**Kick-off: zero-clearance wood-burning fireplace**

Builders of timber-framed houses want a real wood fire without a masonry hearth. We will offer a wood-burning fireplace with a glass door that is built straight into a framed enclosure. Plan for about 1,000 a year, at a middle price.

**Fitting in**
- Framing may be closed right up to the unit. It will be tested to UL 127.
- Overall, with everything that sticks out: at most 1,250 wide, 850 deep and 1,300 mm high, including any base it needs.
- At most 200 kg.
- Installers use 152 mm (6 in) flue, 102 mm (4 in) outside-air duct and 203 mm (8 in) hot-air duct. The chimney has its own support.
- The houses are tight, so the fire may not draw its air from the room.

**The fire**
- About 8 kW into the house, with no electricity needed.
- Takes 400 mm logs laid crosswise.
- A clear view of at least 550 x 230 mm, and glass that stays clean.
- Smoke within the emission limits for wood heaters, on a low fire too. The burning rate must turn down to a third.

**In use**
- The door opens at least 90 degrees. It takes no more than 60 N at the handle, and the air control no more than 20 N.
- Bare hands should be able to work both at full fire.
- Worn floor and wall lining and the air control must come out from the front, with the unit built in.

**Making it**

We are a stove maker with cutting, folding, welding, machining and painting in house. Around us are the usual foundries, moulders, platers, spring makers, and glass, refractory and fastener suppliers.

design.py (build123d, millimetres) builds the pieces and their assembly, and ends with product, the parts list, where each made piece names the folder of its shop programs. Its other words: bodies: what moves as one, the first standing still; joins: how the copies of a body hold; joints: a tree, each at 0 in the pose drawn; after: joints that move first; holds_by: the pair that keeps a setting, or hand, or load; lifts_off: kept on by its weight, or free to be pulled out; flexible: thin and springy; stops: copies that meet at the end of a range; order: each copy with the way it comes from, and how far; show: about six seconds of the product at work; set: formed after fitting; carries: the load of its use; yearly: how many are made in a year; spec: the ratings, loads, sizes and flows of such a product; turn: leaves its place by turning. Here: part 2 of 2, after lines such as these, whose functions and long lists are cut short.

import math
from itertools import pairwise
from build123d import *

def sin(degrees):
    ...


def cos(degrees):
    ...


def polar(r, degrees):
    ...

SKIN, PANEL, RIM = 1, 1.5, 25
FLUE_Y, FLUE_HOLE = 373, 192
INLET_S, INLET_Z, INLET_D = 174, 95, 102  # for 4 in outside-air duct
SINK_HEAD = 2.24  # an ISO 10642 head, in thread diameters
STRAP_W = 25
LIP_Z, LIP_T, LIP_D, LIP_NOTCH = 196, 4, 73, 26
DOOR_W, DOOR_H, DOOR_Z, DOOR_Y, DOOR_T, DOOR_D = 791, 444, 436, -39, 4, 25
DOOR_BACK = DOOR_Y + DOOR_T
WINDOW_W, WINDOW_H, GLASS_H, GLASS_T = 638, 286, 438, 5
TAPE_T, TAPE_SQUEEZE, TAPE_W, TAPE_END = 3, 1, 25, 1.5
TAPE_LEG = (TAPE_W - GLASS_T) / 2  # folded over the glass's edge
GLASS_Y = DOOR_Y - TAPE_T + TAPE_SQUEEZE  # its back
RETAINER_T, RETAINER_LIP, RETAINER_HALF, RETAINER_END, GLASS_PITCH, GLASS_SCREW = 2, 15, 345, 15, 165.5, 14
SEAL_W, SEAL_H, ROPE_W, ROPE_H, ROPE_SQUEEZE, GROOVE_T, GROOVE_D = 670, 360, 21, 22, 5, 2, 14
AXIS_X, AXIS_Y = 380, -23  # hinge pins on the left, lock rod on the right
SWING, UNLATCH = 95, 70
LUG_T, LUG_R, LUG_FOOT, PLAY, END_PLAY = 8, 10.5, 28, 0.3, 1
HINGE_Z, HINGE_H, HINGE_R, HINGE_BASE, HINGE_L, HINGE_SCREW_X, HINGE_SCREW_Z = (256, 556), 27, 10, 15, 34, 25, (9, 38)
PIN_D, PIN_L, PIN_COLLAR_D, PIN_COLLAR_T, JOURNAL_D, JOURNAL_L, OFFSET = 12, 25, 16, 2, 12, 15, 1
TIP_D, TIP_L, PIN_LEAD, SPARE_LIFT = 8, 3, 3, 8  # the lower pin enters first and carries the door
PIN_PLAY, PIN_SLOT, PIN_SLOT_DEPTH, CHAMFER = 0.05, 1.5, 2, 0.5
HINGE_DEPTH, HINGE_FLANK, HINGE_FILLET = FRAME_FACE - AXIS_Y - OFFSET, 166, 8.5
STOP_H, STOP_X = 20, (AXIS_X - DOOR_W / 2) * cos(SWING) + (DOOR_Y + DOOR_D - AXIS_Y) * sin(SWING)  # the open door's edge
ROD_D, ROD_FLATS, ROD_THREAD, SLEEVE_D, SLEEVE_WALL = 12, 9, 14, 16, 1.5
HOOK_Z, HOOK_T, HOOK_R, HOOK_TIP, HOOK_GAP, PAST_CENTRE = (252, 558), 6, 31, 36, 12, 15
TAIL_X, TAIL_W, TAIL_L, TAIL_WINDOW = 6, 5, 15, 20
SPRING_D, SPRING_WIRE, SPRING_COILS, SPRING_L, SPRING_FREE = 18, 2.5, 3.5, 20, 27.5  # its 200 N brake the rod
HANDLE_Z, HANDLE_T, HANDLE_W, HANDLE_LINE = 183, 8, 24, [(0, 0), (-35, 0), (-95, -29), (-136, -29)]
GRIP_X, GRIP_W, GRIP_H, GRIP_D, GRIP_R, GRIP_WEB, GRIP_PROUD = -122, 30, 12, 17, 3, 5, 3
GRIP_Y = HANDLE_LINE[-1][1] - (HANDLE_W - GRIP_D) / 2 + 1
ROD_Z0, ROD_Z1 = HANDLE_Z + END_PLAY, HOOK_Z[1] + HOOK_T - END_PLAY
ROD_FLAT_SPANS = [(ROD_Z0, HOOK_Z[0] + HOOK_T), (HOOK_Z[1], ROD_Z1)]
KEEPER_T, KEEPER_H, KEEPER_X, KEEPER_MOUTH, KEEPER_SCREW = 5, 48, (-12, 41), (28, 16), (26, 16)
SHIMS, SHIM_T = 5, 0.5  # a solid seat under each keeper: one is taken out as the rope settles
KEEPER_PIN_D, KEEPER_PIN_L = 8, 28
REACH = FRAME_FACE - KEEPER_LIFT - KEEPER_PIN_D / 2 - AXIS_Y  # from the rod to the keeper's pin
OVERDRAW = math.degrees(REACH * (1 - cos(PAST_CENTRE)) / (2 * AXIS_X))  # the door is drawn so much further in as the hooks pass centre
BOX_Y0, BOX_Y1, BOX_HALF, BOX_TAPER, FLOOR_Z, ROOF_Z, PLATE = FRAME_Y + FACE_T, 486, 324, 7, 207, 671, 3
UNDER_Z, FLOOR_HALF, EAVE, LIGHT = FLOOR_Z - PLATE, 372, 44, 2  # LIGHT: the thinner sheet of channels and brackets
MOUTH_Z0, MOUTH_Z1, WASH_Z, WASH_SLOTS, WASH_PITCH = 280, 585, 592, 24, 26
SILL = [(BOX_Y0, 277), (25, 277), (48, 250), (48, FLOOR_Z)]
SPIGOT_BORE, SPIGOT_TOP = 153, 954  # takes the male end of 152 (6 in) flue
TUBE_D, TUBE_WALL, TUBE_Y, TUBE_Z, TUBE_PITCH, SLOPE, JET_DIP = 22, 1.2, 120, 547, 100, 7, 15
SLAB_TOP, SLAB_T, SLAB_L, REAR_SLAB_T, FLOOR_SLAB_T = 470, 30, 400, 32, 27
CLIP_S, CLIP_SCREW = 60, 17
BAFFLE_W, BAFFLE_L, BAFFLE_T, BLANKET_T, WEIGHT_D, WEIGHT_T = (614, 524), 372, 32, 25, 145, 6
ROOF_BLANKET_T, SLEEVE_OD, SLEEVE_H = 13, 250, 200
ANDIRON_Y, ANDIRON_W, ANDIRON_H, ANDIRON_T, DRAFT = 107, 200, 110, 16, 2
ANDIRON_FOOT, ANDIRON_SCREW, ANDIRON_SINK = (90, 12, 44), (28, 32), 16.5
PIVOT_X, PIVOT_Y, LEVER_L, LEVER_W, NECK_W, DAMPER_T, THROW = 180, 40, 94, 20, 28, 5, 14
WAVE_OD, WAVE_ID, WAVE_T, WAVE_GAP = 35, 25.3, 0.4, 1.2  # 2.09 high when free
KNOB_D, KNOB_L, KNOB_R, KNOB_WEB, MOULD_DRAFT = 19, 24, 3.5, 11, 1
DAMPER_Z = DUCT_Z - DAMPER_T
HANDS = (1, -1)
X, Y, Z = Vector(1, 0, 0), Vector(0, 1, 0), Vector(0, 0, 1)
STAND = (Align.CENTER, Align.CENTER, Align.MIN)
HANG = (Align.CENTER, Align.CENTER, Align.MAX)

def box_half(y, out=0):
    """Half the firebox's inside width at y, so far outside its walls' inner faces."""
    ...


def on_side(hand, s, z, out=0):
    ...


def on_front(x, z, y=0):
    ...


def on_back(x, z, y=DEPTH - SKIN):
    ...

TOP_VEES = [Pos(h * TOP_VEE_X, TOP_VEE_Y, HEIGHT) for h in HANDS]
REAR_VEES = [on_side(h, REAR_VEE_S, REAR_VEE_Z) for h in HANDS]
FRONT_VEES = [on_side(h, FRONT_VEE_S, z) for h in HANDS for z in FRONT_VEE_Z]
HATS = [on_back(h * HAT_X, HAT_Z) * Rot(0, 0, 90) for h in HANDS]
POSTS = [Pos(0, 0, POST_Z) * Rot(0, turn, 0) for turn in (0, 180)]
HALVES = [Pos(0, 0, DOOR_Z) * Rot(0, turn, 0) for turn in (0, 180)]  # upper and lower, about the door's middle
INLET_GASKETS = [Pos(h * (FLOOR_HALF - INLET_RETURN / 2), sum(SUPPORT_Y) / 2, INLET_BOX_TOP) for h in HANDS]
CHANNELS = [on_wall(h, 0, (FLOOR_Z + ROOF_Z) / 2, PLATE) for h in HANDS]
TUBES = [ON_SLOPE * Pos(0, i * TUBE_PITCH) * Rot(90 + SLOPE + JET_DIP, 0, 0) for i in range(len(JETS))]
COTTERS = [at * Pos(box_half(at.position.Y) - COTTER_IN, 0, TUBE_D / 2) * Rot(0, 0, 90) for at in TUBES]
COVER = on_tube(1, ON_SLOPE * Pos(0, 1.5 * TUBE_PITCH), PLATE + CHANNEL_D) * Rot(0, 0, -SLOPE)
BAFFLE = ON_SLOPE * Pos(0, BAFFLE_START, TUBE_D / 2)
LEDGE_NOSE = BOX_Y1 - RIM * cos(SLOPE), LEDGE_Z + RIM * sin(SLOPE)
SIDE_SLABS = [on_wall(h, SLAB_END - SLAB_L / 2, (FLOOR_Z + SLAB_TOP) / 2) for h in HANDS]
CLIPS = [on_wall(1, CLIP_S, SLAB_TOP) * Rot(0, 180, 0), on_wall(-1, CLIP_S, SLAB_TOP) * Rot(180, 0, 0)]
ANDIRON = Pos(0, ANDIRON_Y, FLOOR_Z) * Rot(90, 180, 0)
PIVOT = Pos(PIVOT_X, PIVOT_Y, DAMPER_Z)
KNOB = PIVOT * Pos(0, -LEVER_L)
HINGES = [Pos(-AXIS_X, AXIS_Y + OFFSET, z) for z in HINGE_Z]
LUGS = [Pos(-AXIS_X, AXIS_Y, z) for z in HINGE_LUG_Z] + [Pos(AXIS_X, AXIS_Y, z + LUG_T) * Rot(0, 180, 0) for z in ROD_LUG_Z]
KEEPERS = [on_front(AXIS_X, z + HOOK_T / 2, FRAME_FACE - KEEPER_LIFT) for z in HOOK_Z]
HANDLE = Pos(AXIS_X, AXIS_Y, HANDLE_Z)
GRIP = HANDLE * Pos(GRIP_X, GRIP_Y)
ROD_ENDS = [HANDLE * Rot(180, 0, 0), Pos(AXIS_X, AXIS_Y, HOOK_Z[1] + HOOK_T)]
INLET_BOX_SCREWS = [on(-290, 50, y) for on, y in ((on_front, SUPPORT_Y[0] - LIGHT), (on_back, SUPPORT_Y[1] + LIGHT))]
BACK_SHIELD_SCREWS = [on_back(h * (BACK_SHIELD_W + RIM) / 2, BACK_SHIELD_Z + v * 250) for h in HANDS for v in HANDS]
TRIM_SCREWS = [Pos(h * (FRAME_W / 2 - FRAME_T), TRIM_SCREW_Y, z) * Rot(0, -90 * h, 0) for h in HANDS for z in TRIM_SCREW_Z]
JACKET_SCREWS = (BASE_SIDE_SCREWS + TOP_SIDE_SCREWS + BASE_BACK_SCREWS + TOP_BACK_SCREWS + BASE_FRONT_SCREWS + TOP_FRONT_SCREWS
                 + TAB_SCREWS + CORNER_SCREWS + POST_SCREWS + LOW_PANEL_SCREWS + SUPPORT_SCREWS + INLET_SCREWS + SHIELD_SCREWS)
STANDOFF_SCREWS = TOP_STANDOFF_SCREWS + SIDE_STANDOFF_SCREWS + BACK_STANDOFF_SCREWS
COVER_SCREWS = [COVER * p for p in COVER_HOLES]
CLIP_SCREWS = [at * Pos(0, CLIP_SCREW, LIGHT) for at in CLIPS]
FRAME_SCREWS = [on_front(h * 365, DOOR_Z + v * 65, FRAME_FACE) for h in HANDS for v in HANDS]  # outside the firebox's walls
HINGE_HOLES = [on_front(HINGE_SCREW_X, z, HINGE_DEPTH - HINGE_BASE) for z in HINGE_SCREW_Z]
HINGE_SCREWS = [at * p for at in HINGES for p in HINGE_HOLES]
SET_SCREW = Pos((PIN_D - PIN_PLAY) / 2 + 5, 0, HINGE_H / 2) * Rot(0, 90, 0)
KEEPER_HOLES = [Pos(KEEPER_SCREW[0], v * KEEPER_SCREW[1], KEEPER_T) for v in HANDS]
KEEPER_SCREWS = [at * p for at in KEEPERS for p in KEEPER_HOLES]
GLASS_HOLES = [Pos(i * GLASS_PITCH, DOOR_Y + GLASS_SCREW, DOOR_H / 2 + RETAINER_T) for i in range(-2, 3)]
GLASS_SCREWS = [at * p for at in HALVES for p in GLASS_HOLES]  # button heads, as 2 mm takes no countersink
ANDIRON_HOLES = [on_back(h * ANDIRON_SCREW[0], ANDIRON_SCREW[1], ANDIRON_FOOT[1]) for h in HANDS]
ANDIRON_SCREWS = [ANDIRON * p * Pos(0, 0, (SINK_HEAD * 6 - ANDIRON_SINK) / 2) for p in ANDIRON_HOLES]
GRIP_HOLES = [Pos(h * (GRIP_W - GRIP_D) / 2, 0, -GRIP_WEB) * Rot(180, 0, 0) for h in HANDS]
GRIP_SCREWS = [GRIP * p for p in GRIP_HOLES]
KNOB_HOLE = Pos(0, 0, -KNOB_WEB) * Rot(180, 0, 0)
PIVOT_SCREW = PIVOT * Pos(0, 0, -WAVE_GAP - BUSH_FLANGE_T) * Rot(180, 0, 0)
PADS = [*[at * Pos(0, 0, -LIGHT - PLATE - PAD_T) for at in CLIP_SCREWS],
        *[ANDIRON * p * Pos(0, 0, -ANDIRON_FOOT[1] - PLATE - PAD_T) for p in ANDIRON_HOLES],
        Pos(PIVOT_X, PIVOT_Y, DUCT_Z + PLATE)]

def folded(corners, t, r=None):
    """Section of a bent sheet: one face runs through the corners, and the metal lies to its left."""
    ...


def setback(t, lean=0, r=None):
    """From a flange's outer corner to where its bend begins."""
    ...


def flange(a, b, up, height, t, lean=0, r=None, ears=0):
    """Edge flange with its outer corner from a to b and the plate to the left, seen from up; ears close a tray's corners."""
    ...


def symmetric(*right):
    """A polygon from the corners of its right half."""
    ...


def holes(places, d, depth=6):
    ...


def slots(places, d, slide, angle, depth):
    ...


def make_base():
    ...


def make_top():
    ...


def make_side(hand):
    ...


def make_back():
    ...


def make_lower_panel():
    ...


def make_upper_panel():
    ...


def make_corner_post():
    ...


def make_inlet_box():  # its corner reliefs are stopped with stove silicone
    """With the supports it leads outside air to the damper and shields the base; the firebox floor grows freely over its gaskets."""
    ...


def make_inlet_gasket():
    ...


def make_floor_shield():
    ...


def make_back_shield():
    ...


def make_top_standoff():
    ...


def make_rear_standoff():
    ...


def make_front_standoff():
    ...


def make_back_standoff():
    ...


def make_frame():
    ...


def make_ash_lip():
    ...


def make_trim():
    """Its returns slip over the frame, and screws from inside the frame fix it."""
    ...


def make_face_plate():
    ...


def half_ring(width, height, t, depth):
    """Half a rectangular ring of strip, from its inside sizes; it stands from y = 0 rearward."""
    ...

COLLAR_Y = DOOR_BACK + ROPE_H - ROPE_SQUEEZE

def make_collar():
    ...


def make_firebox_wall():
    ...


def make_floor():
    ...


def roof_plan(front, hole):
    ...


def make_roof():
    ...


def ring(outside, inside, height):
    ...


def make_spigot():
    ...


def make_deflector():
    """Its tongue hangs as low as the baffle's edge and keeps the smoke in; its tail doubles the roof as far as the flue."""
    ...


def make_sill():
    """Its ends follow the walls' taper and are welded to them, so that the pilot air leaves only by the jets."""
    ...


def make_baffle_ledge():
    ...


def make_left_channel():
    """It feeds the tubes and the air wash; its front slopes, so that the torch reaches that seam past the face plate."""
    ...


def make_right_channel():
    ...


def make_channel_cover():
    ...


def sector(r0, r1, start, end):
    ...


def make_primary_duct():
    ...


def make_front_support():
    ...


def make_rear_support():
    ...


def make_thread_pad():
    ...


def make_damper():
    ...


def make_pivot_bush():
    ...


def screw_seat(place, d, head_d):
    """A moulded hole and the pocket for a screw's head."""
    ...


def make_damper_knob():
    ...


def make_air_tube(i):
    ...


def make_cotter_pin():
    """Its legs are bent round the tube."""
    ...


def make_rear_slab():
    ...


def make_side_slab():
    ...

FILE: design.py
def make_floor_slab():
    width, _, depth = ANDIRON_FOOT
    with BuildPart() as slab:
        with BuildSketch():
            symmetric(*[(box_half(y, -SLAB_T - 1), y) for y in (SILL[-1][0] + 4, BOX_Y1 - REAR_SLAB_T - 1)])
            with Locations((0, ANDIRON_Y + depth / 2)):
                RectangleRounded(width + 10, depth + 10, 4, mode=Mode.SUBTRACT)
        extrude(amount=FLOOR_SLAB_T)
    return slab.part


def make_slab_retainer():
    reach, gap = SLAB_T + PLAY, LIGHT / 2
    with BuildPart() as retainer:
        with BuildSketch(Plane.YZ):
            add(folded([(-15, reach), (gap, reach), (gap, 0), (CLIP_SCREW + 10, 0)], LIGHT))
        extrude(amount=STRAP_W / 2, both=True)
        holes([Pos(0, CLIP_SCREW)], 6.6)
    return retainer.part

def make_baffle():
    with BuildPart() as board:
        with BuildSketch():
            symmetric((BAFFLE_W[0] / 2, 0), (BAFFLE_W[1] / 2, BAFFLE_L))
        extrude(amount=BAFFLE_T)
    return board.part


def make_baffle_blanket():
    """Cut from wall to wall, it seals the gaps beside the board."""
    with BuildPart() as blanket:
        with BuildSketch():
            symmetric(*[(box_half((BAFFLE * Pos(0, s, BAFFLE_T + BLANKET_T)).position.Y), s) for s in (0, BAFFLE_L)])
            chamfer(vertices().group_by(Axis.Y)[-1], PLATE)
        extrude(amount=BLANKET_T)
    return blanket.part


def make_blanket_weight():
    with BuildPart() as weight:
        Cylinder(WEIGHT_D / 2, WEIGHT_T, align=STAND)
    return weight.part


def make_roof_blanket():
    with BuildPart() as blanket:
        extrude(roof_plan(BOX_Y0 + 3 * PLATE, SPIGOT_BORE + 6 * PLATE), ROOF_BLANKET_T)
    return blanket.part


def andiron_casting(stock):
    """As it leaves the sand, lying on its face, with so much stock under the foot."""
    width, height, depth = ANDIRON_FOOT
    x, neck, bar = ANDIRON_W / 2, 16, 22
    with BuildPart() as casting:
        with BuildSketch():
            symmetric((width / 2, -stock), (width / 2, height + 10), (neck, height + 16), (neck, ANDIRON_H - bar - 14),
                      (x, ANDIRON_H - bar), (x, ANDIRON_H), (neck, ANDIRON_H - 12))
            fillet([v for v in vertices() if v.Y > 0], 6)
        extrude(amount=ANDIRON_T, taper=DRAFT)
        with BuildSketch():
            symmetric((width / 2, -stock), (width / 2, height))
        extrude(amount=depth, taper=DRAFT)
        fillet(edges().filter_by(Axis.X).filter_by_position(Axis.Z, ANDIRON_T, ANDIRON_T).sort_by(Axis.Y)[0], 4)
    return casting.part


def make_andiron():
    with BuildPart() as andiron:
        add(andiron_casting(3))
        split(bisect_by=Plane.XZ, keep=Keep.BOTTOM)
        with Locations(*ANDIRON_HOLES):
            CounterSinkHole(6.6 / 2, ANDIRON_SINK / 2, ANDIRON_FOOT[1], 90)
    return andiron.part


# Door
def make_door_pan():
    x, z0, z1, bend = DOOR_W / 2, DOOR_Z - DOOR_H / 2, DOOR_Z + DOOR_H / 2, setback(DOOR_T)
    gaps = [z + d for z in HINGE_Z for d in (-JOURNAL_L - SPARE_LIFT, HINGE_H + 1)]  # the left flange clears the hinges
    ends = [z0 + bend, *gaps, z1 - bend]
    with BuildPart() as pan:
        with BuildSketch(Plane(on_front(0, DOOR_Z, DOOR_Y))):
            Rectangle(DOOR_W - 2 * bend, DOOR_H - 2 * bend)
            Rectangle(WINDOW_W, WINDOW_H, mode=Mode.SUBTRACT)
        extrude(amount=-DOOR_T)
        flange((-RETAINER_HALF, DOOR_Y, z1), (RETAINER_HALF, DOOR_Y, z1), Y, DOOR_D, DOOR_T)
        flange((RETAINER_HALF, DOOR_Y, z0), (-RETAINER_HALF, DOOR_Y, z0), Y, DOOR_D, DOOR_T)
        flange((x, DOOR_Y, z1 - bend), (x, DOOR_Y, z0 + bend), Y, DOOR_D, DOOR_T)
        for low, high in zip(ends[::2], ends[1::2]):
            flange((-x, DOOR_Y, low), (-x, DOOR_Y, high), Y, DOOR_D, DOOR_T)
        with Locations(*[(x, DOOR_Y, z + HOOK_T / 2) for z in HOOK_Z]):  # the hooks' tails swing in these windows
            Box(2 * (x - AXIS_X + TAIL_X), DOOR_D - 1, TAIL_WINDOW, mode=Mode.SUBTRACT)
        holes(GLASS_SCREWS, 4)  # tapped
    return pan.part


def make_inner_groove_strip():
    return half_ring(SEAL_W - ROPE_W - 2 * GROOVE_T, SEAL_H - ROPE_W - 2 * GROOVE_T, GROOVE_T, GROOVE_D)


def make_outer_groove_strip():
    return half_ring(SEAL_W + ROPE_W, SEAL_H + ROPE_W, GROOVE_T, GROOVE_D)


def make_lug():
    back = DOOR_BACK - AXIS_Y
    with BuildPart() as lug:
        with BuildSketch():
            Circle(LUG_R)
            Polygon((-LUG_R, 0), (-LUG_R, back + DOOR_T), (DOOR_T - LUG_R, back), (LUG_FOOT, back), (LUG_FOOT, back + DOOR_T),
                    polar(LUG_R, 52), align=None)  # the long foot spreads the load into the door
            Circle((ROD_D + PLAY) / 2, mode=Mode.SUBTRACT)
        extrude(amount=LUG_T)
    return lug.part


def make_door_rope():  # drawn as it lies in its groove
    with BuildPart() as rope:
        with BuildSketch():
            RectangleRounded(SEAL_W + ROPE_W, SEAL_H + ROPE_W, ROPE_W / 2)
            RectangleRounded(SEAL_W - ROPE_W, SEAL_H - ROPE_W, 2 * GROOVE_T, mode=Mode.SUBTRACT)
        extrude(amount=-ROPE_H)
        fillet(edges().group_by(Axis.Z)[0], 7)
    return rope.part


def make_glass():
    with BuildPart() as glass:
        Box(DOOR_W, GLASS_H, GLASS_T, align=STAND)
    return glass.part


def make_glass_gasket():  # a tape laid round and butted, drawn as a ring
    with BuildPart() as gasket:
        with BuildSketch():
            height = GLASS_H - 2 * (TAPE_LEG + END_PLAY)  # close to the retainers, so that it hardly bows the pane
            Rectangle(WINDOW_W + 3 * TAPE_W, height)
            Rectangle(WINDOW_W + TAPE_W, height - 2 * TAPE_W, mode=Mode.SUBTRACT)
        extrude(amount=TAPE_T)
    return gasket.part

def make_edge_gasket():  # its ends are pinched shut over the pane's corners
    middle = GLASS_Y - GLASS_T / 2
    with BuildPart() as gasket:
        with BuildSketch(Plane.YZ):
            with Locations((middle, GLASS_H / 2 + TAPE_T)):
                Rectangle(GLASS_T + 2 * TAPE_T, TAPE_LEG + TAPE_T, align=(Align.CENTER, Align.MAX))
            fillet(vertices().group_by(Axis.Y)[-1], TAPE_T)
        extrude(amount=DOOR_W / 2 + TAPE_END, both=True)
        with Locations((0, middle)):
            Box(DOOR_W, GLASS_T, GLASS_H, mode=Mode.SUBTRACT)
    return gasket.part


def make_glass_retainer():
    x, y, z = DOOR_W / 2 + TAPE_END + RETAINER_T, GLASS_Y - GLASS_T - TAPE_T + TAPE_SQUEEZE, DOOR_H / 2
    end = y - RETAINER_T + RETAINER_END
    with BuildPart() as retainer:
        with BuildSketch(Plane.YZ):
            add(folded([(y, z + RETAINER_T - RETAINER_LIP), (y, z), (DOOR_Y + DOOR_D, z)], RETAINER_T))
        extrude(amount=x - 2 * RETAINER_T)
        with Locations((RETAINER_HALF, end, z)):  # narrow at the ends
            Box(DOOR_H, 2 * DOOR_D, 3 * RETAINER_T, align=(Align.MIN, Align.MIN, Align.CENTER), mode=Mode.SUBTRACT)
        fillet(edges().filter_by(Axis.Z).group_by(Axis.Y)[-1].sort_by(Axis.X)[-1], 6)
        tab = [(x, v, z + RETAINER_T) for v in (end, y + RETAINER_T + 0.5)]
        flange(*tab, -Z, RETAINER_LIP, RETAINER_T)  # keeps the pane from walking sideways
        mirror(about=Plane.YZ)
        slots(GLASS_HOLES, 4.5, 4, 90, 2 * RETAINER_T)  # to press it onto the tapes, and again as they settle
    return retainer.part

def hinge_heel(out=0):
    """The corner where the hinge's relieved flank meets its seat, so far outside both."""
    y = HINGE_DEPTH + out
    return (HINGE_R + out - y * sin(HINGE_FLANK)) / cos(HINGE_FLANK), y


def make_hinge():
    """Pin and door stop stand in one block, so that their forces cancel and don't shift it on its screws."""
    step = HINGE_DEPTH - HINGE_BASE
    with BuildPart() as hinge:
        with BuildSketch():
            with BuildLine():
                nose = CenterArc((0, 0), HINGE_R, HINGE_FLANK, 360 - HINGE_FLANK)
                FilletPolyline(nose @ 1, (HINGE_R, step), (HINGE_L, step), radius=HINGE_FILLET)
                Polyline((HINGE_L, step), (HINGE_L, HINGE_DEPTH), hinge_heel(), nose @ 0)
            make_face()
            Circle(PIN_D / 2, mode=Mode.SUBTRACT)
        extrude(amount=HINGE_H)
        with Locations((STOP_X, step, HINGE_H)):
            Box(HINGE_L - STOP_X, HINGE_BASE, STOP_H, align=Align.MIN)
        holes(HINGE_HOLES, 6.6, 2 * HINGE_BASE)
        holes([SET_SCREW], 5, HINGE_R)  # tapped
    return hinge.part


def make_hinge_pin():
    with BuildPart() as pin:
        Cylinder((PIN_D - PIN_PLAY) / 2, PIN_L, align=HANG)
        Cylinder(PIN_COLLAR_D / 2, PIN_COLLAR_T, align=STAND)
        with Locations((0, -OFFSET, PIN_COLLAR_T)):  # off centre: turning the pin aligns the door
            Cylinder(JOURNAL_D / 2, JOURNAL_L - TIP_L, align=STAND)
            with Locations((0, 0, JOURNAL_L)):
                Cone(JOURNAL_D / 2, TIP_D / 2, TIP_L, align=HANG)
        chamfer(edges().group_by(Axis.Z)[0], CHAMFER)
        with Locations((0, 0, -PIN_L), (0, -OFFSET, PIN_COLLAR_T + JOURNAL_L)):  # the screwdriver works between the hinges
            Box(PIN_COLLAR_D, PIN_SLOT, 2 * PIN_SLOT_DEPTH, mode=Mode.SUBTRACT)
    return pin.part


# Latch
def flats(play=0.2):
    """The hole by which the lock rod drives a hook or the handle."""
    with BuildSketch() as section:
        Circle((ROD_D + play) / 2)
        Rectangle(2 * ROD_D, ROD_FLATS + play, mode=Mode.INTERSECT)
    return section.sketch


def make_lock_rod():
    with BuildPart() as rod:
        with Locations((0, 0, ROD_Z0)):
            Cylinder(ROD_D / 2, ROD_Z1 - ROD_Z0, align=STAND)
        for z0, z1 in ROD_FLAT_SPANS:
            with Locations(*[(0, h * (ROD_FLATS + ROD_D) / 2, z0) for h in HANDS]):
                Box(ROD_D, ROD_D, z1 - z0, align=STAND, mode=Mode.SUBTRACT)
        ends = [Pos(0, 0, ROD_Z0), Pos(0, 0, ROD_Z1)]
        holes(ends, 5, ROD_THREAD)  # M5
        holes(ends, 4.2, ROD_THREAD + 3)
    return rod.part


def make_hook():
    """Its straight throat draws the door in and passes centre; the rope then holds its tail against the door."""
    heel = 180 + math.degrees(math.asin((AXIS_Y - DOOR_BACK) / HOOK_R)) - UNLATCH  # meets the door when unlatched
    with BuildPart() as hook:
        with BuildSketch():
            add(sector(LUG_R / 2, HOOK_R, HOOK_TIP, heel))
            Polygon((0, 0), polar(HOOK_R, heel), polar(LUG_R, heel + math.degrees(math.acos(LUG_R / HOOK_R))), align=None)
            with Locations(Pos(0, REACH) * Rot(0, 0, -PAST_CENTRE) * Pos(HOOK_R / 2 - END_PLAY, (KEEPER_PIN_D - HOOK_GAP) / 2)):
                SlotCenterToCenter(HOOK_R, HOOK_GAP, mode=Mode.SUBTRACT)
            add(sector(LUG_R / 2, REACH, 0, 70), mode=Mode.SUBTRACT)
            Circle(LUG_R)
            fillet(vertices().filter_by_position(Axis.X, HOOK_R / 2, HOOK_R), 1.2)  # lead-in
            with Locations((-TAIL_X, 0)):
                Rectangle(TAIL_W, TAIL_L, align=(Align.MIN, Align.MAX))
            add(flats(), mode=Mode.SUBTRACT)
        extrude(amount=HOOK_T)
    return hook.part


def make_latch_spring():
    return ring(SPRING_D, SPRING_D - 2 * SPRING_WIRE, SPRING_L)


def make_rod_sleeve():
    return ring(SLEEVE_D, SLEEVE_D - 2 * SLEEVE_WALL, HOOK_Z[0] - HANDLE_Z - HANDLE_T)


def make_handle():
    """It lies under the ash lip in the incoming air, and is pulled by its bakelite grip."""
    with BuildPart() as handle:
        with BuildSketch():
            with BuildLine():
                FilletPolyline(HANDLE_LINE, radius=30)
            trace(line_width=HANDLE_W)
            with Locations(HANDLE_LINE[0], HANDLE_LINE[-1]):
                Circle(HANDLE_W / 2)
            # cut back, so that a finger behind the grip meets no steel
            with Locations((GRIP_X - HANDLE_W / 4, GRIP_Y + (GRIP_D + HANDLE_W) / 2 - GRIP_PROUD)):
                SlotCenterToCenter(GRIP_W + HANDLE_W / 2, HANDLE_W, mode=Mode.SUBTRACT)
            fillet(vertices().sort_by(Axis.X)[0], 2 * GRIP_R)
            add(flats(), mode=Mode.SUBTRACT)
        extrude(amount=HANDLE_T)
        holes([HANDLE.inverse() * at for at in GRIP_SCREWS], 4, GRIP_WEB + HANDLE_T)  # tapped
    return handle.part


def make_handle_grip():
    with BuildPart() as grip:
        with BuildSketch():
            SlotOverall(GRIP_W, GRIP_D)
        extrude(amount=-GRIP_H, taper=MOULD_DRAFT)
        fillet(edges().group_by(Axis.Z)[0], GRIP_R)
        for place in GRIP_HOLES:
            screw_seat(place, 4.7, 7.4)
    return grip.part


def keeper_plate(t):
    with BuildPart() as plate:
        with BuildSketch():
            with Locations((sum(KEEPER_X) / 2, 0)):
                RectangleRounded(KEEPER_X[1] - KEEPER_X[0], KEEPER_H, 3)
            RectangleRounded(2 * KEEPER_MOUTH[0], KEEPER_MOUTH[1], 3, mode=Mode.SUBTRACT)
            Rectangle(KEEPER_PIN_D + 0.1, KEEPER_PIN_L + 0.2, mode=Mode.SUBTRACT)
        extrude(amount=t)
        holes(KEEPER_HOLES, 5.5)
    return plate.part


def make_keeper():
    return keeper_plate(KEEPER_T)


def make_keeper_shim():
    return keeper_plate(SHIM_T)


def make_keeper_pin():
    with BuildPart() as pin:
        Cylinder(KEEPER_PIN_D / 2, KEEPER_PIN_L)
    return pin.part


# Standard parts
def make_screw(d, length, head_d, head_h, point=0.6, dome=0.7):
    """Button, pan or cap head."""
    with BuildPart() as screw:
        Cylinder(d / 2, length, align=HANG)
        chamfer(edges().sort_by(Axis.Z)[0], point)
        Cylinder(head_d / 2, head_h, align=STAND)
        fillet(edges().sort_by(Axis.Z)[-1], dome * head_h)
        with BuildSketch(Plane.XY.offset(head_h)):
            RegularPolygon(0.35 * d, 6)
        extrude(amount=-0.6 * head_h, mode=Mode.SUBTRACT)
    return screw.part


def make_countersunk_screw(d, length):
    with BuildPart() as screw:
        Cylinder(d / 2, length, align=HANG)
        Cone(d / 2, SINK_HEAD * d / 2, (SINK_HEAD - 1) * d / 2, align=HANG)
    return screw.part


def make_hex_bolt(d, length, flats_across, head_h):
    with BuildPart() as bolt:
        Cylinder(d / 2, length, align=HANG)
        with BuildSketch():
            RegularPolygon(flats_across / 2, 6, major_radius=False)
        extrude(amount=head_h)
    return bolt.part


def make_set_screw(d, length):
    with BuildPart() as screw:
        Cylinder(d / 2, length, align=HANG)
        chamfer(edges().sort_by(Axis.Z)[0], 0.6)
    return screw.part


def make_wave_washer():
    """Three waves, at its working height."""
    wave = (WAVE_GAP - WAVE_T) / 2
    rims = [Edge.make_spline([(*polar(d / 2, a), wave + wave * cos(3 * a)) for a in range(0, 360, 10)], periodic=True)
            for d in (WAVE_ID, WAVE_OD)]
    with BuildPart() as washer:
        extrude(Face.make_surface_from_curves(*rims), amount=WAVE_T, dir=Z)
    return washer.part


def copies(name, count):
    return [f"{name}-{i + 1}" for i in range(count)]


def put(names, way, travel):
    return {"put": [names] if isinstance(names, str) else names, "from": list(way), "travel": travel}


def moved(name, *path):
    return {"put": [name], "path": [list(move) for move in path]}


def along_axes(name, places, travel=25, first=1):
    """Steps that put copies in along their own axes, those of one direction together."""
    ways = {}
    for i, at in enumerate(places, first):
        ways.setdefault(tuple(round(c, 5) + 0.0 for c in Plane(at).z_dir), []).append(f"{name}-{i}")
    return [put(names, way, travel) for way, names in ways.items()]


if __name__ == "__main__":
    top_standoff, rear_standoff = make_top_standoff(), make_rear_standoff()
    front_standoff, back_standoff = make_front_standoff(), make_back_standoff()
    collar, post = make_collar(), make_corner_post()
    side_slab, slab_retainer, cotter_pin = make_side_slab(), make_slab_retainer(), make_cotter_pin()
    inner_strip, outer_strip, lug = make_inner_groove_strip(), make_outer_groove_strip(), make_lug()
    edge_gasket, retainer, hinge, hinge_pin = make_edge_gasket(), make_glass_retainer(), make_hinge(), make_hinge_pin()
    hook, keeper, keeper_pin, pad = make_hook(), make_keeper(), make_keeper_pin(), make_thread_pad()
    tapping_screw, andiron_screw = make_screw(4.2, 9.5, 8, 3.4, 1.6), make_countersunk_screw(6, 20)
    hinge_set_screw, keeper_shim, inlet_gasket = make_set_screw(5, 5), make_keeper_shim(), make_inlet_gasket()
    m4x6, m6x25 = make_screw(4, 6, 7.6, 2.2), make_screw(6, 25, 10.5, 3.3)
    m5x10, m5x16 = (make_screw(5, length, 9.5, 2.75) for length in (10, 16))
    grip_screw, knob_screw = make_screw(4, 12, 7, 4, dome=0.1), make_screw(5, 16, 8.5, 5, dome=0.1)
    retainer_bolt, rod_bolt = make_hex_bolt(6, 12, 10, 4), make_hex_bolt(5, 12, 8, 3.5)
    rod_washer, lock_washer = ring(15, 5.3, 1), ring(9.2, 5.1, 1.2)
    assembly = Compound(children=[
        Pos() * make_base(),  # Base-1
        Pos() * make_top(),  # Top-1
        Pos() * make_side(1),  # Right side-1
        Pos() * make_side(-1),  # Left side-1
        Pos() * make_back(),  # Back-1
        Pos() * make_lower_panel(),  # Lower panel-1
        Pos() * make_upper_panel(),  # Upper panel-1
        *[at * post for at in POSTS],  # Corner post
        Pos() * make_inlet_box(),  # Inlet box-1
        *[at * inlet_gasket for at in INLET_GASKETS],  # Inlet gasket
        Pos() * make_floor_shield(),  # Floor shield-1
        Pos() * make_back_shield(),  # Back shield-1
        *[at * top_standoff for at in TOP_VEES],  # Top standoff
        *[at * rear_standoff for at in REAR_VEES],  # Rear side standoff
        *[at * front_standoff for at in FRONT_VEES],  # Front side standoff
        *[at * back_standoff for at in HATS],  # Back standoff
        Pos() * make_frame(),  # Frame-1
        Pos(0, 0, LIP_Z) * make_ash_lip(),  # Ash lip-1
        Pos() * make_trim(),  # Trim-1
        Pos() * make_face_plate(),  # Face plate-1
        *[Pos(0, COLLAR_Y) * at * collar for at in HALVES],  # Collar
        Pos() * make_firebox_wall(),  # Firebox wall-1
        Pos() * make_floor(),  # Firebox floor-1
        Pos(0, 0, ROOF_Z) * make_roof(),  # Firebox roof-1
        Pos(0, FLUE_Y, ROOF_Z + PLATE) * make_spigot(),  # Spigot-1
        Pos() * make_deflector(),  # Deflector-1
        Pos() * make_sill(),  # Sill-1
        Pos() * make_baffle_ledge(),  # Baffle ledge-1
        CHANNELS[0] * make_right_channel(),  # Right air channel-1
        CHANNELS[1] * make_left_channel(),  # Left air channel-1
        COVER * make_channel_cover(),  # Channel cover-1
        Pos() * make_primary_duct(),  # Primary duct-1
        Pos() * make_front_support(),  # Front support-1
        Pos() * make_rear_support(),  # Rear support-1
        *[at * pad for at in PADS],  # Thread pad
        PIVOT * make_damper(),  # Damper-1
        PIVOT * Pos(0, 0, -WAVE_GAP) * make_pivot_bush(),  # Pivot bush-1
        PIVOT * Pos(0, 0, -WAVE_GAP) * make_wave_washer(),  # Wave washer-1
        PIVOT_SCREW * make_hex_bolt(6, 20, 10, 4),  # Pivot screw-1
        KNOB * make_damper_knob(),  # Damper knob-1
        KNOB * KNOB_HOLE * knob_screw,  # Knob screw-1
        TUBES[0] * make_air_tube(0),  # Front air tube-1
        TUBES[1] * make_air_tube(1),  # Second air tube-1
        TUBES[2] * make_air_tube(2),  # Third air tube-1
        TUBES[3] * make_air_tube(3),  # Rear air tube-1
        *[at * cotter_pin for at in COTTERS],  # Split pin
        Pos(0, 0, FLOOR_Z) * make_rear_slab(),  # Rear slab-1
        *[at * side_slab for at in SIDE_SLABS],  # Side slab
        Pos(0, 0, FLOOR_Z) * make_floor_slab(),  # Floor slab-1
        *[at * slab_retainer for at in CLIPS],  # Slab retainer
        ANDIRON * make_andiron(),  # Andiron-1
        BAFFLE * make_baffle(),  # Baffle-1
        BAFFLE * Pos(0, 0, BAFFLE_T) * make_baffle_blanket(),  # Baffle blanket-1
        BAFFLE * Pos(0, BAFFLE_L / 2, BAFFLE_T + BLANKET_T) * make_blanket_weight(),  # Blanket weight-1
        Pos(0, 0, ROOF_Z + PLATE) * make_roof_blanket(),  # Roof blanket-1
        Pos(0, FLUE_Y, ROOF_Z + PLATE + ROOF_BLANKET_T) * ring(SLEEVE_OD, SPIGOT_BORE + 3 * PLATE, SLEEVE_H),  # Flue sleeve-1
        Pos() * make_door_pan(),  # Door pan-1
        *[Pos(0, DOOR_BACK) * at * inner_strip for at in HALVES],  # Inner groove strip
        *[Pos(0, DOOR_BACK) * at * outer_strip for at in HALVES],  # Outer groove strip
        *[at * lug for at in LUGS],  # Lug
        on_front(0, DOOR_Z, DOOR_BACK) * make_door_rope(),  # Door rope-1
        on_front(0, DOOR_Z, DOOR_Y) * make_glass_gasket(),  # Glass gasket-1
        on_front(0, DOOR_Z, GLASS_Y) * make_glass(),  # Glass-1
        *[at * edge_gasket for at in HALVES],  # Edge gasket
        *[at * retainer for at in HALVES],  # Glass retainer
        *[at * hinge for at in HINGES],  # Hinge
        *[at * Pos(0, 0, HINGE_H) * hinge_pin for at in HINGES],  # Hinge pin
        Pos(AXIS_X, AXIS_Y) * make_lock_rod(),  # Lock rod-1
        *[Pos(AXIS_X, AXIS_Y, z) * hook for z in HOOK_Z],  # Hook
        Pos(AXIS_X, AXIS_Y, HOOK_Z[0] + HOOK_T) * make_latch_spring(),  # Latch spring-1
        HANDLE * Pos(0, 0, HANDLE_T) * make_rod_sleeve(),  # Rod sleeve-1
        HANDLE * make_handle(),  # Handle-1
        GRIP * make_handle_grip(),  # Handle grip-1
        *[at * grip_screw for at in GRIP_SCREWS],  # Grip screw

        *[at * keeper for at in KEEPERS],  # Keeper
        *[at * on_back(0, KEEPER_PIN_D / 2, 0) * keeper_pin for at in KEEPERS],  # Keeper pin
        *[at * Pos(0, 0, -(i + 1) * SHIM_T) * keeper_shim for at in KEEPERS for i in range(SHIMS)],  # Keeper shim
        *[at * rod_washer for at in ROD_ENDS],  # Rod washer
        *[at * Pos(0, 0, 1) * lock_washer for at in ROD_ENDS],  # Lock washer
        *[at * Pos(0, 0, 2.2) * rod_bolt for at in ROD_ENDS],  # Rod bolt
        *[at * SET_SCREW * hinge_set_screw for at in HINGES],  # Hinge set screw
        *[at * m6x25 for at in HINGE_SCREWS],  # Hinge screw
        *[at * m5x16 for at in KEEPER_SCREWS],  # Keeper screw
        *[at * m5x10 for at in FRAME_SCREWS],  # Frame screw
        *[at * m4x6 for at in GLASS_SCREWS],  # Glass screw
        *[at * andiron_screw for at in ANDIRON_SCREWS],  # Andiron screw
        *[at * tapping_screw for at in COVER_SCREWS],  # Cover screw
        *[at * retainer_bolt for at in CLIP_SCREWS],  # Retainer bolt
        *[at * tapping_screw for at in JACKET_SCREWS],  # Jacket screw

        *[at * tapping_screw for at in INLET_BOX_SCREWS + BACK_SHIELD_SCREWS],  # Shield screw
        *[at * tapping_screw for at in TRIM_SCREWS],  # Trim screw
        *[at * tapping_screw for at in STANDOFF_SCREWS],  # Standoff screw
    ])

GALVANISED, STEEL, STAINLESS = "galvanised steel DX51D", "mild steel S235", "stainless steel 304"
FREE_CUTTING, BAKELITE, STOVE_GREY = "free-cutting steel 11SMnPb30", "bakelite", "#66686c paint"
TUBE_NAMES = ["Front air tube", "Second air tube", "Third air tube", "Rear air tube"]
MADE = {
    (GALVANISED, "zinc steel"): ["Base", "Top", "Right side", "Left side", "Back", "Lower panel", "Upper panel", "Corner post",
                                 "Inlet box", "Floor shield", "Back shield",
                                 "Top standoff", "Rear side standoff", "Front side standoff", "Back standoff"],
    (STEEL, STOVE_GREY): ["Frame", "Ash lip", "Trim", "Face plate", "Collar", "Firebox wall", "Firebox floor", "Firebox roof",
                          "Spigot", "Deflector", "Sill", "Baffle ledge", "Right air channel", "Left air channel",
                          "Channel cover", "Primary duct", "Front support", "Rear support", "Damper",
                          "Blanket weight", "Door pan", "Inner groove strip", "Outer groove strip", "Lug", "Glass retainer",
                          "Hinge", "Rod sleeve", "Handle", "Thread pad"],
    (STEEL, "zinc steel"): ["Hook", "Keeper", "Keeper pin"],
    (FREE_CUTTING, "zinc steel"): ["Hinge pin", "Lock rod", "Pivot bush"],
    (BAKELITE, "black plastic"): ["Damper knob", "Handle grip"],
    (STAINLESS, "stainless steel"): TUBE_NAMES + ["Slab retainer", "Latch spring", "Keeper shim"],
    ("cast iron", STOVE_GREY): ["Andiron"],
}
SCREWS = {**{f"{use} screw": "TAPPING 4.2x9.5" for use in ("Jacket", "Standoff", "Cover", "Shield", "Trim")},
          "Frame screw": "ISO7380 M5x10", "Hinge screw": "ISO7380 M6x25", "Keeper screw": "ISO7380 M5x16", "Glass screw": "ISO7380 M4x6",
          "Pivot screw": "ISO4017 M6x20", "Knob screw": "ISO4762 M5x16", "Andiron screw": "ISO10642 M6x20", "Rod bolt": "ISO4017 M5x12",
          "Hinge set screw": "ISO4026 M5x5", "Retainer bolt": "ISO4017 M6x12",
          "Grip screw": "ISO4762 M4x12"}
BOUGHT = {
    "Glass": ("ceramic glass 791 x 438 x 5, 760 C", "glass", "clear", 4400),
    "Door rope": ("braided glass-fibre stove rope, 25 mm, 550 C", "glass-fibre fabric", "black fabric", 500),
    "Glass gasket": ("self-adhesive glass-fibre stove tape 25 x 3, 550 C", "glass-fibre fabric", "#66686c fabric", 80),
    "Edge gasket": ("self-adhesive glass-fibre stove tape 25 x 3, 550 C", "glass-fibre fabric", "black fabric", 30),
    "Inlet gasket": ("self-adhesive glass-fibre stove tape 8 x 3, 550 C", "glass-fibre fabric", "black fabric", 2),
    "Rear slab": ("refractory slab, 32 mm, 1200 C", "refractory ceramic", "#cdbfa5 paint", 9400),
    "Side slab": ("refractory slab, 30 mm, 1200 C", "refractory ceramic", "#cdbfa5 paint", 6600),
    "Floor slab": ("refractory slab, 27 mm, 1200 C", "refractory ceramic", "#cdbfa5 paint", 11800),
    "Baffle": ("ceramic fibre board, 32 mm, 1260 C", "ceramic fibre board", "#e6e0d4 paint", 2100),
    "Baffle blanket": ("ceramic fibre blanket, 25 mm, 1260 C", "ceramic fibre", "white fabric", 680),
    "Roof blanket": ("ceramic fibre blanket, 13 mm, 1260 C", "ceramic fibre", "white fabric", 490),
    "Flue sleeve": ("mineral wool pipe section 162 x 250, 750 C", "mineral wool", "#c9b87a fabric", 700),
    "Rod washer": ("large or penny washer ISO7093 M5, 15 x 1, zinc steel", "mild steel", "zinc steel", 1.2),
    "Lock washer": ("spring lock washer M5, DIN 127 B, 5.1 x 9.2 x 1.2", "spring steel", "zinc steel", 0.4),
}
AIR_WAYS = ["Right air channel-1", "Left air channel-1"]
# MIG: airtight seams on the firebox, round the sill and along the supports, stitches elsewhere.
# The spigot's own seam and the corners of duct and frame are welded too
WELDS = {
    "Face plate-1": ["Collar-1", "Collar-2", "Deflector-1", "Sill-1", "Firebox wall-1", "Firebox floor-1", "Firebox roof-1"],
    "Firebox wall-1": ["Firebox floor-1", "Firebox roof-1", "Deflector-1", "Sill-1", "Baffle ledge-1", *AIR_WAYS,
                       "Thread pad-1", "Thread pad-2"],
    "Firebox floor-1": ["Sill-1", "Primary duct-1", "Rear support-1", *AIR_WAYS, "Thread pad-3", "Thread pad-4"],
    "Firebox roof-1": ["Spigot-1", "Deflector-1", *AIR_WAYS],
    "Primary duct-1": ["Thread pad-5", "Front support-1"],
    "Upper panel-1": copies("Corner post", 2),  # spot welds
    "Collar-1": ["Collar-2"],
    "Frame-1": ["Ash lip-1"],
    "Door pan-1": copies("Inner groove strip", 2) + copies("Outer groove strip", 2) + copies("Lug", 4),
    "Keeper-1": ["Keeper pin-1"],
    "Keeper-2": ["Keeper pin-2"],
}
OUT = [Plane(on_side(h, 0, 0)).z_dir for h in HANDS]  # square to the jacket's sides
WALL_OUT = [Plane(at).z_dir for at in CHANNELS]
OVER_SILL, THROUGH_DOOR = Z * (MOUTH_Z0 - FLOOR_Z + 3), -Y * 560

product = {
    "name": "Zero-clearance wood-burning fireplace",
    "yearly": 1000,
    "pieces": {
        **{name: {"folder": name.lower().replace(" ", "_"), "material": material, "finish": finish}
           for (material, finish), names in MADE.items() for name in names},
        **{name: {"bought": size} for name, size in SCREWS.items()},
        **{name: dict(zip(("bought", "material", "finish", "grams"), data)) for name, data in BOUGHT.items()},
        "Split pin": {"bought": "opened split pin ISO1234 3.2 x 32, in 22 mm tube, stainless steel", "material": STAINLESS,
                      "finish": "stainless steel", "grams": 2, "set": True},
        "Wave washer": {"bought": "wave spring washer 25 x 35 x 0.4, for 25 mm shaft, 60 N", "material": "spring steel",
                        "finish": "bright steel", "grams": 1.4, "flexible": True},
    },
    "bodies": {
        "body": ["Base-1"],
        "door": ["Door pan-1", *WELDS["Door pan-1"], "Door rope-1", "Glass gasket-1", "Glass-1", *copies("Edge gasket", 2),
                 *copies("Glass retainer", 2), *copies("Glass screw", len(GLASS_SCREWS))],
        "latch": ["Lock rod-1", "Latch spring-1", "Rod sleeve-1", "Handle-1", "Handle grip-1",
                  *[name for piece in ("Hook", "Rod washer", "Lock washer", "Rod bolt", "Grip screw") for name in copies(piece, 2)]],
        "damper": ["Damper-1", "Damper knob-1", "Knob screw-1"],
    },
    "joins": [
        *[[piece, other, "weld"] for piece, others in WELDS.items() for other in others],
        ["Door rope-1", "Door pan-1", "glue"],  # stove silicone, good to 315 C
        # the tapes' adhesive only places them and burns off in use
        ["Glass gasket-1", "Door pan-1", "glue"], *[[name, "Glass-1", "glue"] for name in copies("Edge gasket", 2)],
        *[[name, "Inlet box-1", "glue"] for name in copies("Inlet gasket", 2)],
        *[[name, "Firebox floor-1", "rests"] for name in ("Rear slab-1", "Side slab-1", "Side slab-2", "Floor slab-1")],
        *[["Baffle-1", f"{name}-1", "rests"] for name in TUBE_NAMES + ["Baffle ledge"]],
        ["Baffle blanket-1", "Baffle-1", "rests"], ["Blanket weight-1", "Baffle blanket-1", "rests"],
        ["Roof blanket-1", "Firebox roof-1", "rests"], ["Flue sleeve-1", "Roof blanket-1", "rests"],
    ],
    "joints": [
        {"name": "door", "type": "hinge", "on": "body", "moves": "door", "at": [-AXIS_X, AXIS_Y, DOOR_Z], "axis": [0, 0, -1],
         "range": [-OVERDRAW, SWING], "after": {"latch": UNLATCH}, "holds_by": "hand", "lifts_off": True},
        {"name": "latch", "type": "hinge", "on": "door", "moves": "latch", "at": [AXIS_X, AXIS_Y, DOOR_Z], "axis": [0, 0, 1],
         "range": [0, UNLATCH], "after": {"door": -OVERDRAW}, "holds_by": ["Latch spring-1", "Lug-3"]},
        {"name": "air", "type": "hinge", "on": "body", "moves": "damper", "at": [PIVOT_X, PIVOT_Y, DAMPER_Z], "axis": [0, 0, 1],
         "range": [-THROW, THROW], "holds_by": ["Wave washer-1", "Damper-1"]},
    ],
    "stops": [
        *[{"joint": "door", "at": SWING, "between": ["Door pan-1", name]} for name in copies("Hinge", 2)],
        *[{"joint": "latch", "at": end, "between": ["Hook-1", "Door pan-1"]} for end in (0, UNLATCH)],
        *[{"joint": "air", "at": h * THROW, "between": ["Damper-1", "Front support-1"]} for h in HANDS],
    ],
    "order": [
        {"group": "firebox", "steps": [
            {"put": ["Face plate-1"]}, put("Collar-1", -Y, 30), put("Collar-2", -Y, 30), put("Deflector-1", Y, 60), put("Sill-1", Y, 30),
            put("Firebox wall-1", Y, 160), put("Firebox floor-1", -Z, 40), put("Baffle ledge-1", Z, 200),
            put("Thread pad-1", WALL_OUT[0], 80), put("Thread pad-2", WALL_OUT[1], 80), put(["Thread pad-3", "Thread pad-4"], -Z, 20),
            put("Right air channel-1", WALL_OUT[0], 150), put("Left air channel-1", WALL_OUT[1], 150),
            put("Firebox roof-1", Z, 40), put("Spigot-1", Z, 30),
            {"group": "duct", "steps": [{"put": ["Primary duct-1"]}, put("Thread pad-5", Z, 20)]}, put("@duct", -Z, 30),
            put(["Front support-1", "Rear support-1"], -Z, 40),
            {"group": "inlet", "steps": [{"put": ["Inlet box-1"]}, put(copies("Inlet gasket", 2), Z, 20)]},
            put("@inlet", -Z, 210), *along_axes("Shield screw", INLET_BOX_SCREWS),
            moved("Rear slab-1", -Y * 60, OVER_SILL, THROUGH_DOOR),
            moved("Side slab-1", -X * 40, OVER_SILL, THROUGH_DOOR), moved("Side slab-2", X * 40, OVER_SILL, THROUGH_DOOR),
            moved("Floor slab-1", OVER_SILL, THROUGH_DOOR), moved("Andiron-1", OVER_SILL, THROUGH_DOOR),
            *[moved(name, Z * 150, THROUGH_DOOR) for name in copies("Andiron screw", 2)],
            # the baffle is held up by hand until the tubes are under it
            {"group": "baffle", "steps": [{"put": ["Baffle-1"]}, put("Baffle blanket-1", Z, 30), put("Blanket weight-1", Z, 30)]},
            {**moved("@baffle", -Y * 30, -Z * 30, THROUGH_DOOR), "turn": {"at": [0, *LEDGE_NOSE], "axis": [1, 0, 0], "angle": SLOPE}},
            put([f"{name}-1" for name in TUBE_NAMES], X, 800),
            *[moved(f"Split pin-{i}", Plane(at).z_dir * 35, -X * 60, -Z * 15, THROUGH_DOOR) for i, at in enumerate(COTTERS, 1)],
            put("Channel cover-1", WALL_OUT[0], 160), *along_axes("Cover screw", COVER_SCREWS, 160),
            *[moved(f"{name}-{i}", -way * 60, THROUGH_DOOR) for name in ("Slab retainer", "Retainer bolt") for i, way in enumerate(WALL_OUT, 1)],
            put("Roof blanket-1", Z, 300), put("Flue sleeve-1", Z, 300)]},
        {"group": "back", "steps": [
            {"put": ["Back-1"]}, put("Back shield-1", -Y, 40),
            *along_axes("Shield screw", BACK_SHIELD_SCREWS, first=len(INLET_BOX_SCREWS) + 1)]},
        {"group": "hood", "steps": [{"put": ["Upper panel-1"]}, put(copies("Corner post", 2), Y, 50), put("Top-1", Y, 50)]},
        {"put": ["Base-1"]}, put("Lower panel-1", -Y, 50), put("@firebox", Z, 200), put("@back", Z, 960), put("Right side-1", Z, 960),
        put("Floor shield-1", -X, 900), put("Left side-1", Z, 960), put("@hood", Z, 960),
        *along_axes("Jacket screw", JACKET_SCREWS),
        {"group": "frame", "steps": [{"put": ["Frame-1"]}, put("Ash lip-1", -Y, 50)]},
        put("@frame", -Y, 80), *along_axes("Frame screw", FRAME_SCREWS, 90), put("Trim-1", -Y, 80),
        *[moved(f"Trim screw-{i}", Plane(at).z_dir * 15, -Y * 80) for i, at in enumerate(TRIM_SCREWS, 1)],
        # the damper goes in under the lip, and comes out that way for service
        put("Damper-1", -Y, 300), *[moved(name, -Z * 8, -Y * 150) for name in ("Wave washer-1", "Pivot bush-1")],
        moved("Pivot screw-1", -Z * 21, (-45, -16, 0), Z * 11.7, -Y * 150),
        put("Damper knob-1", -Z, 30), put("Knob screw-1", -Z, 40),
        *[step for i in (1, 2) for step in (
            {"group": f"hinge {i}", "steps": [{"put": [f"Hinge-{i}"]}, put(f"Hinge pin-{i}", Z, 40), put(f"Hinge set screw-{i}", X, 40)]},
            put(f"@hinge {i}", -Y, 80))],
        *along_axes("Hinge screw", HINGE_SCREWS, 90),
        {"group": "door", "steps": [
            {"put": ["Door pan-1"]}, *[put(name, Y, 30) for name in WELDS["Door pan-1"]], put("Door rope-1", Y, 30),
            put("Glass gasket-1", -Y, 20),
            {"group": "pane", "steps": [{"put": ["Glass-1"]}, put("Edge gasket-1", Z, 20), put("Edge gasket-2", -Z, 20)]},
            put("@pane", -Y, 20), put("Glass retainer-1", Z, 20), put("Glass retainer-2", -Z, 20), *along_axes("Glass screw", GLASS_SCREWS),
            put("Hook-1", Y, 60), put("Latch spring-1", Y, 60), put("Lock rod-1", Z, 500), moved("Hook-2", Z * HOOK_T, Y * 60),
            put("Rod sleeve-1", -Z, 80),
            {"group": "handle", "steps": [{"put": ["Handle-1"]}, put("Handle grip-1", -Z, 20), *along_axes("Grip screw", GRIP_SCREWS)]},
            put("@handle", -Z, 30),
            *[step for name in ("Rod washer", "Lock washer", "Rod bolt") for step in along_axes(name, ROD_ENDS, 100)],
            *[step for i in (1, 2) for step in (
                {"group": f"keeper {i}", "steps": [{"put": [f"Keeper-{i}"]}, put(f"Keeper pin-{i}", -Y, 20),
                                                   *[put(name, Y, 20) for name in copies("Keeper shim", SHIMS * i)[-SHIMS:]]]},
                moved(f"@keeper {i}", (*polar(24, -PAST_CENTRE), 0), (*polar(10, -35), 0), X * 40))]]},
        {**moved("@door", Z * (JOURNAL_L + 1), -Y * 120), "turn": {"at": [-AXIS_X, AXIS_Y, DOOR_Z], "axis": [0, 0, -1], "angle": 60}},
        *along_axes("Keeper screw", KEEPER_SCREWS, 90),
        *along_axes("Top standoff", TOP_VEES), *along_axes("Rear side standoff", REAR_VEES),
        *along_axes("Front side standoff", FRONT_VEES), *along_axes("Back standoff", HATS), *along_axes("Standoff screw", STANDOFF_SCREWS),
    ],
    "show": [
        {"move": {"air": THROW, "door": -OVERDRAW}, "seconds": 0.6}, {"move": {"latch": UNLATCH}, "seconds": 0.7},
        {"move": {"door": SWING}, "seconds": 1.8}, {"move": {"door": -OVERDRAW}, "seconds": 1.6},
        {"move": {"latch": 0}, "seconds": 0.6}, {"move": {"air": -THROW, "door": 0}, "seconds": 0.7},
    ],
    "carries": [{"on": ["Floor slab-1"], "newtons": 200}],  # a full load of logs
    "spec": {"size": [1106, 731, 1122], "grams": 170000,
             "flows": [{"of": "air", "in": [round(c) for c in on_side(1, INLET_S, INLET_Z, -RIM).position],
                        "out": [0, FLUE_Y, SPIGOT_TOP - RIM], "open": {"air": THROW}}]},
}
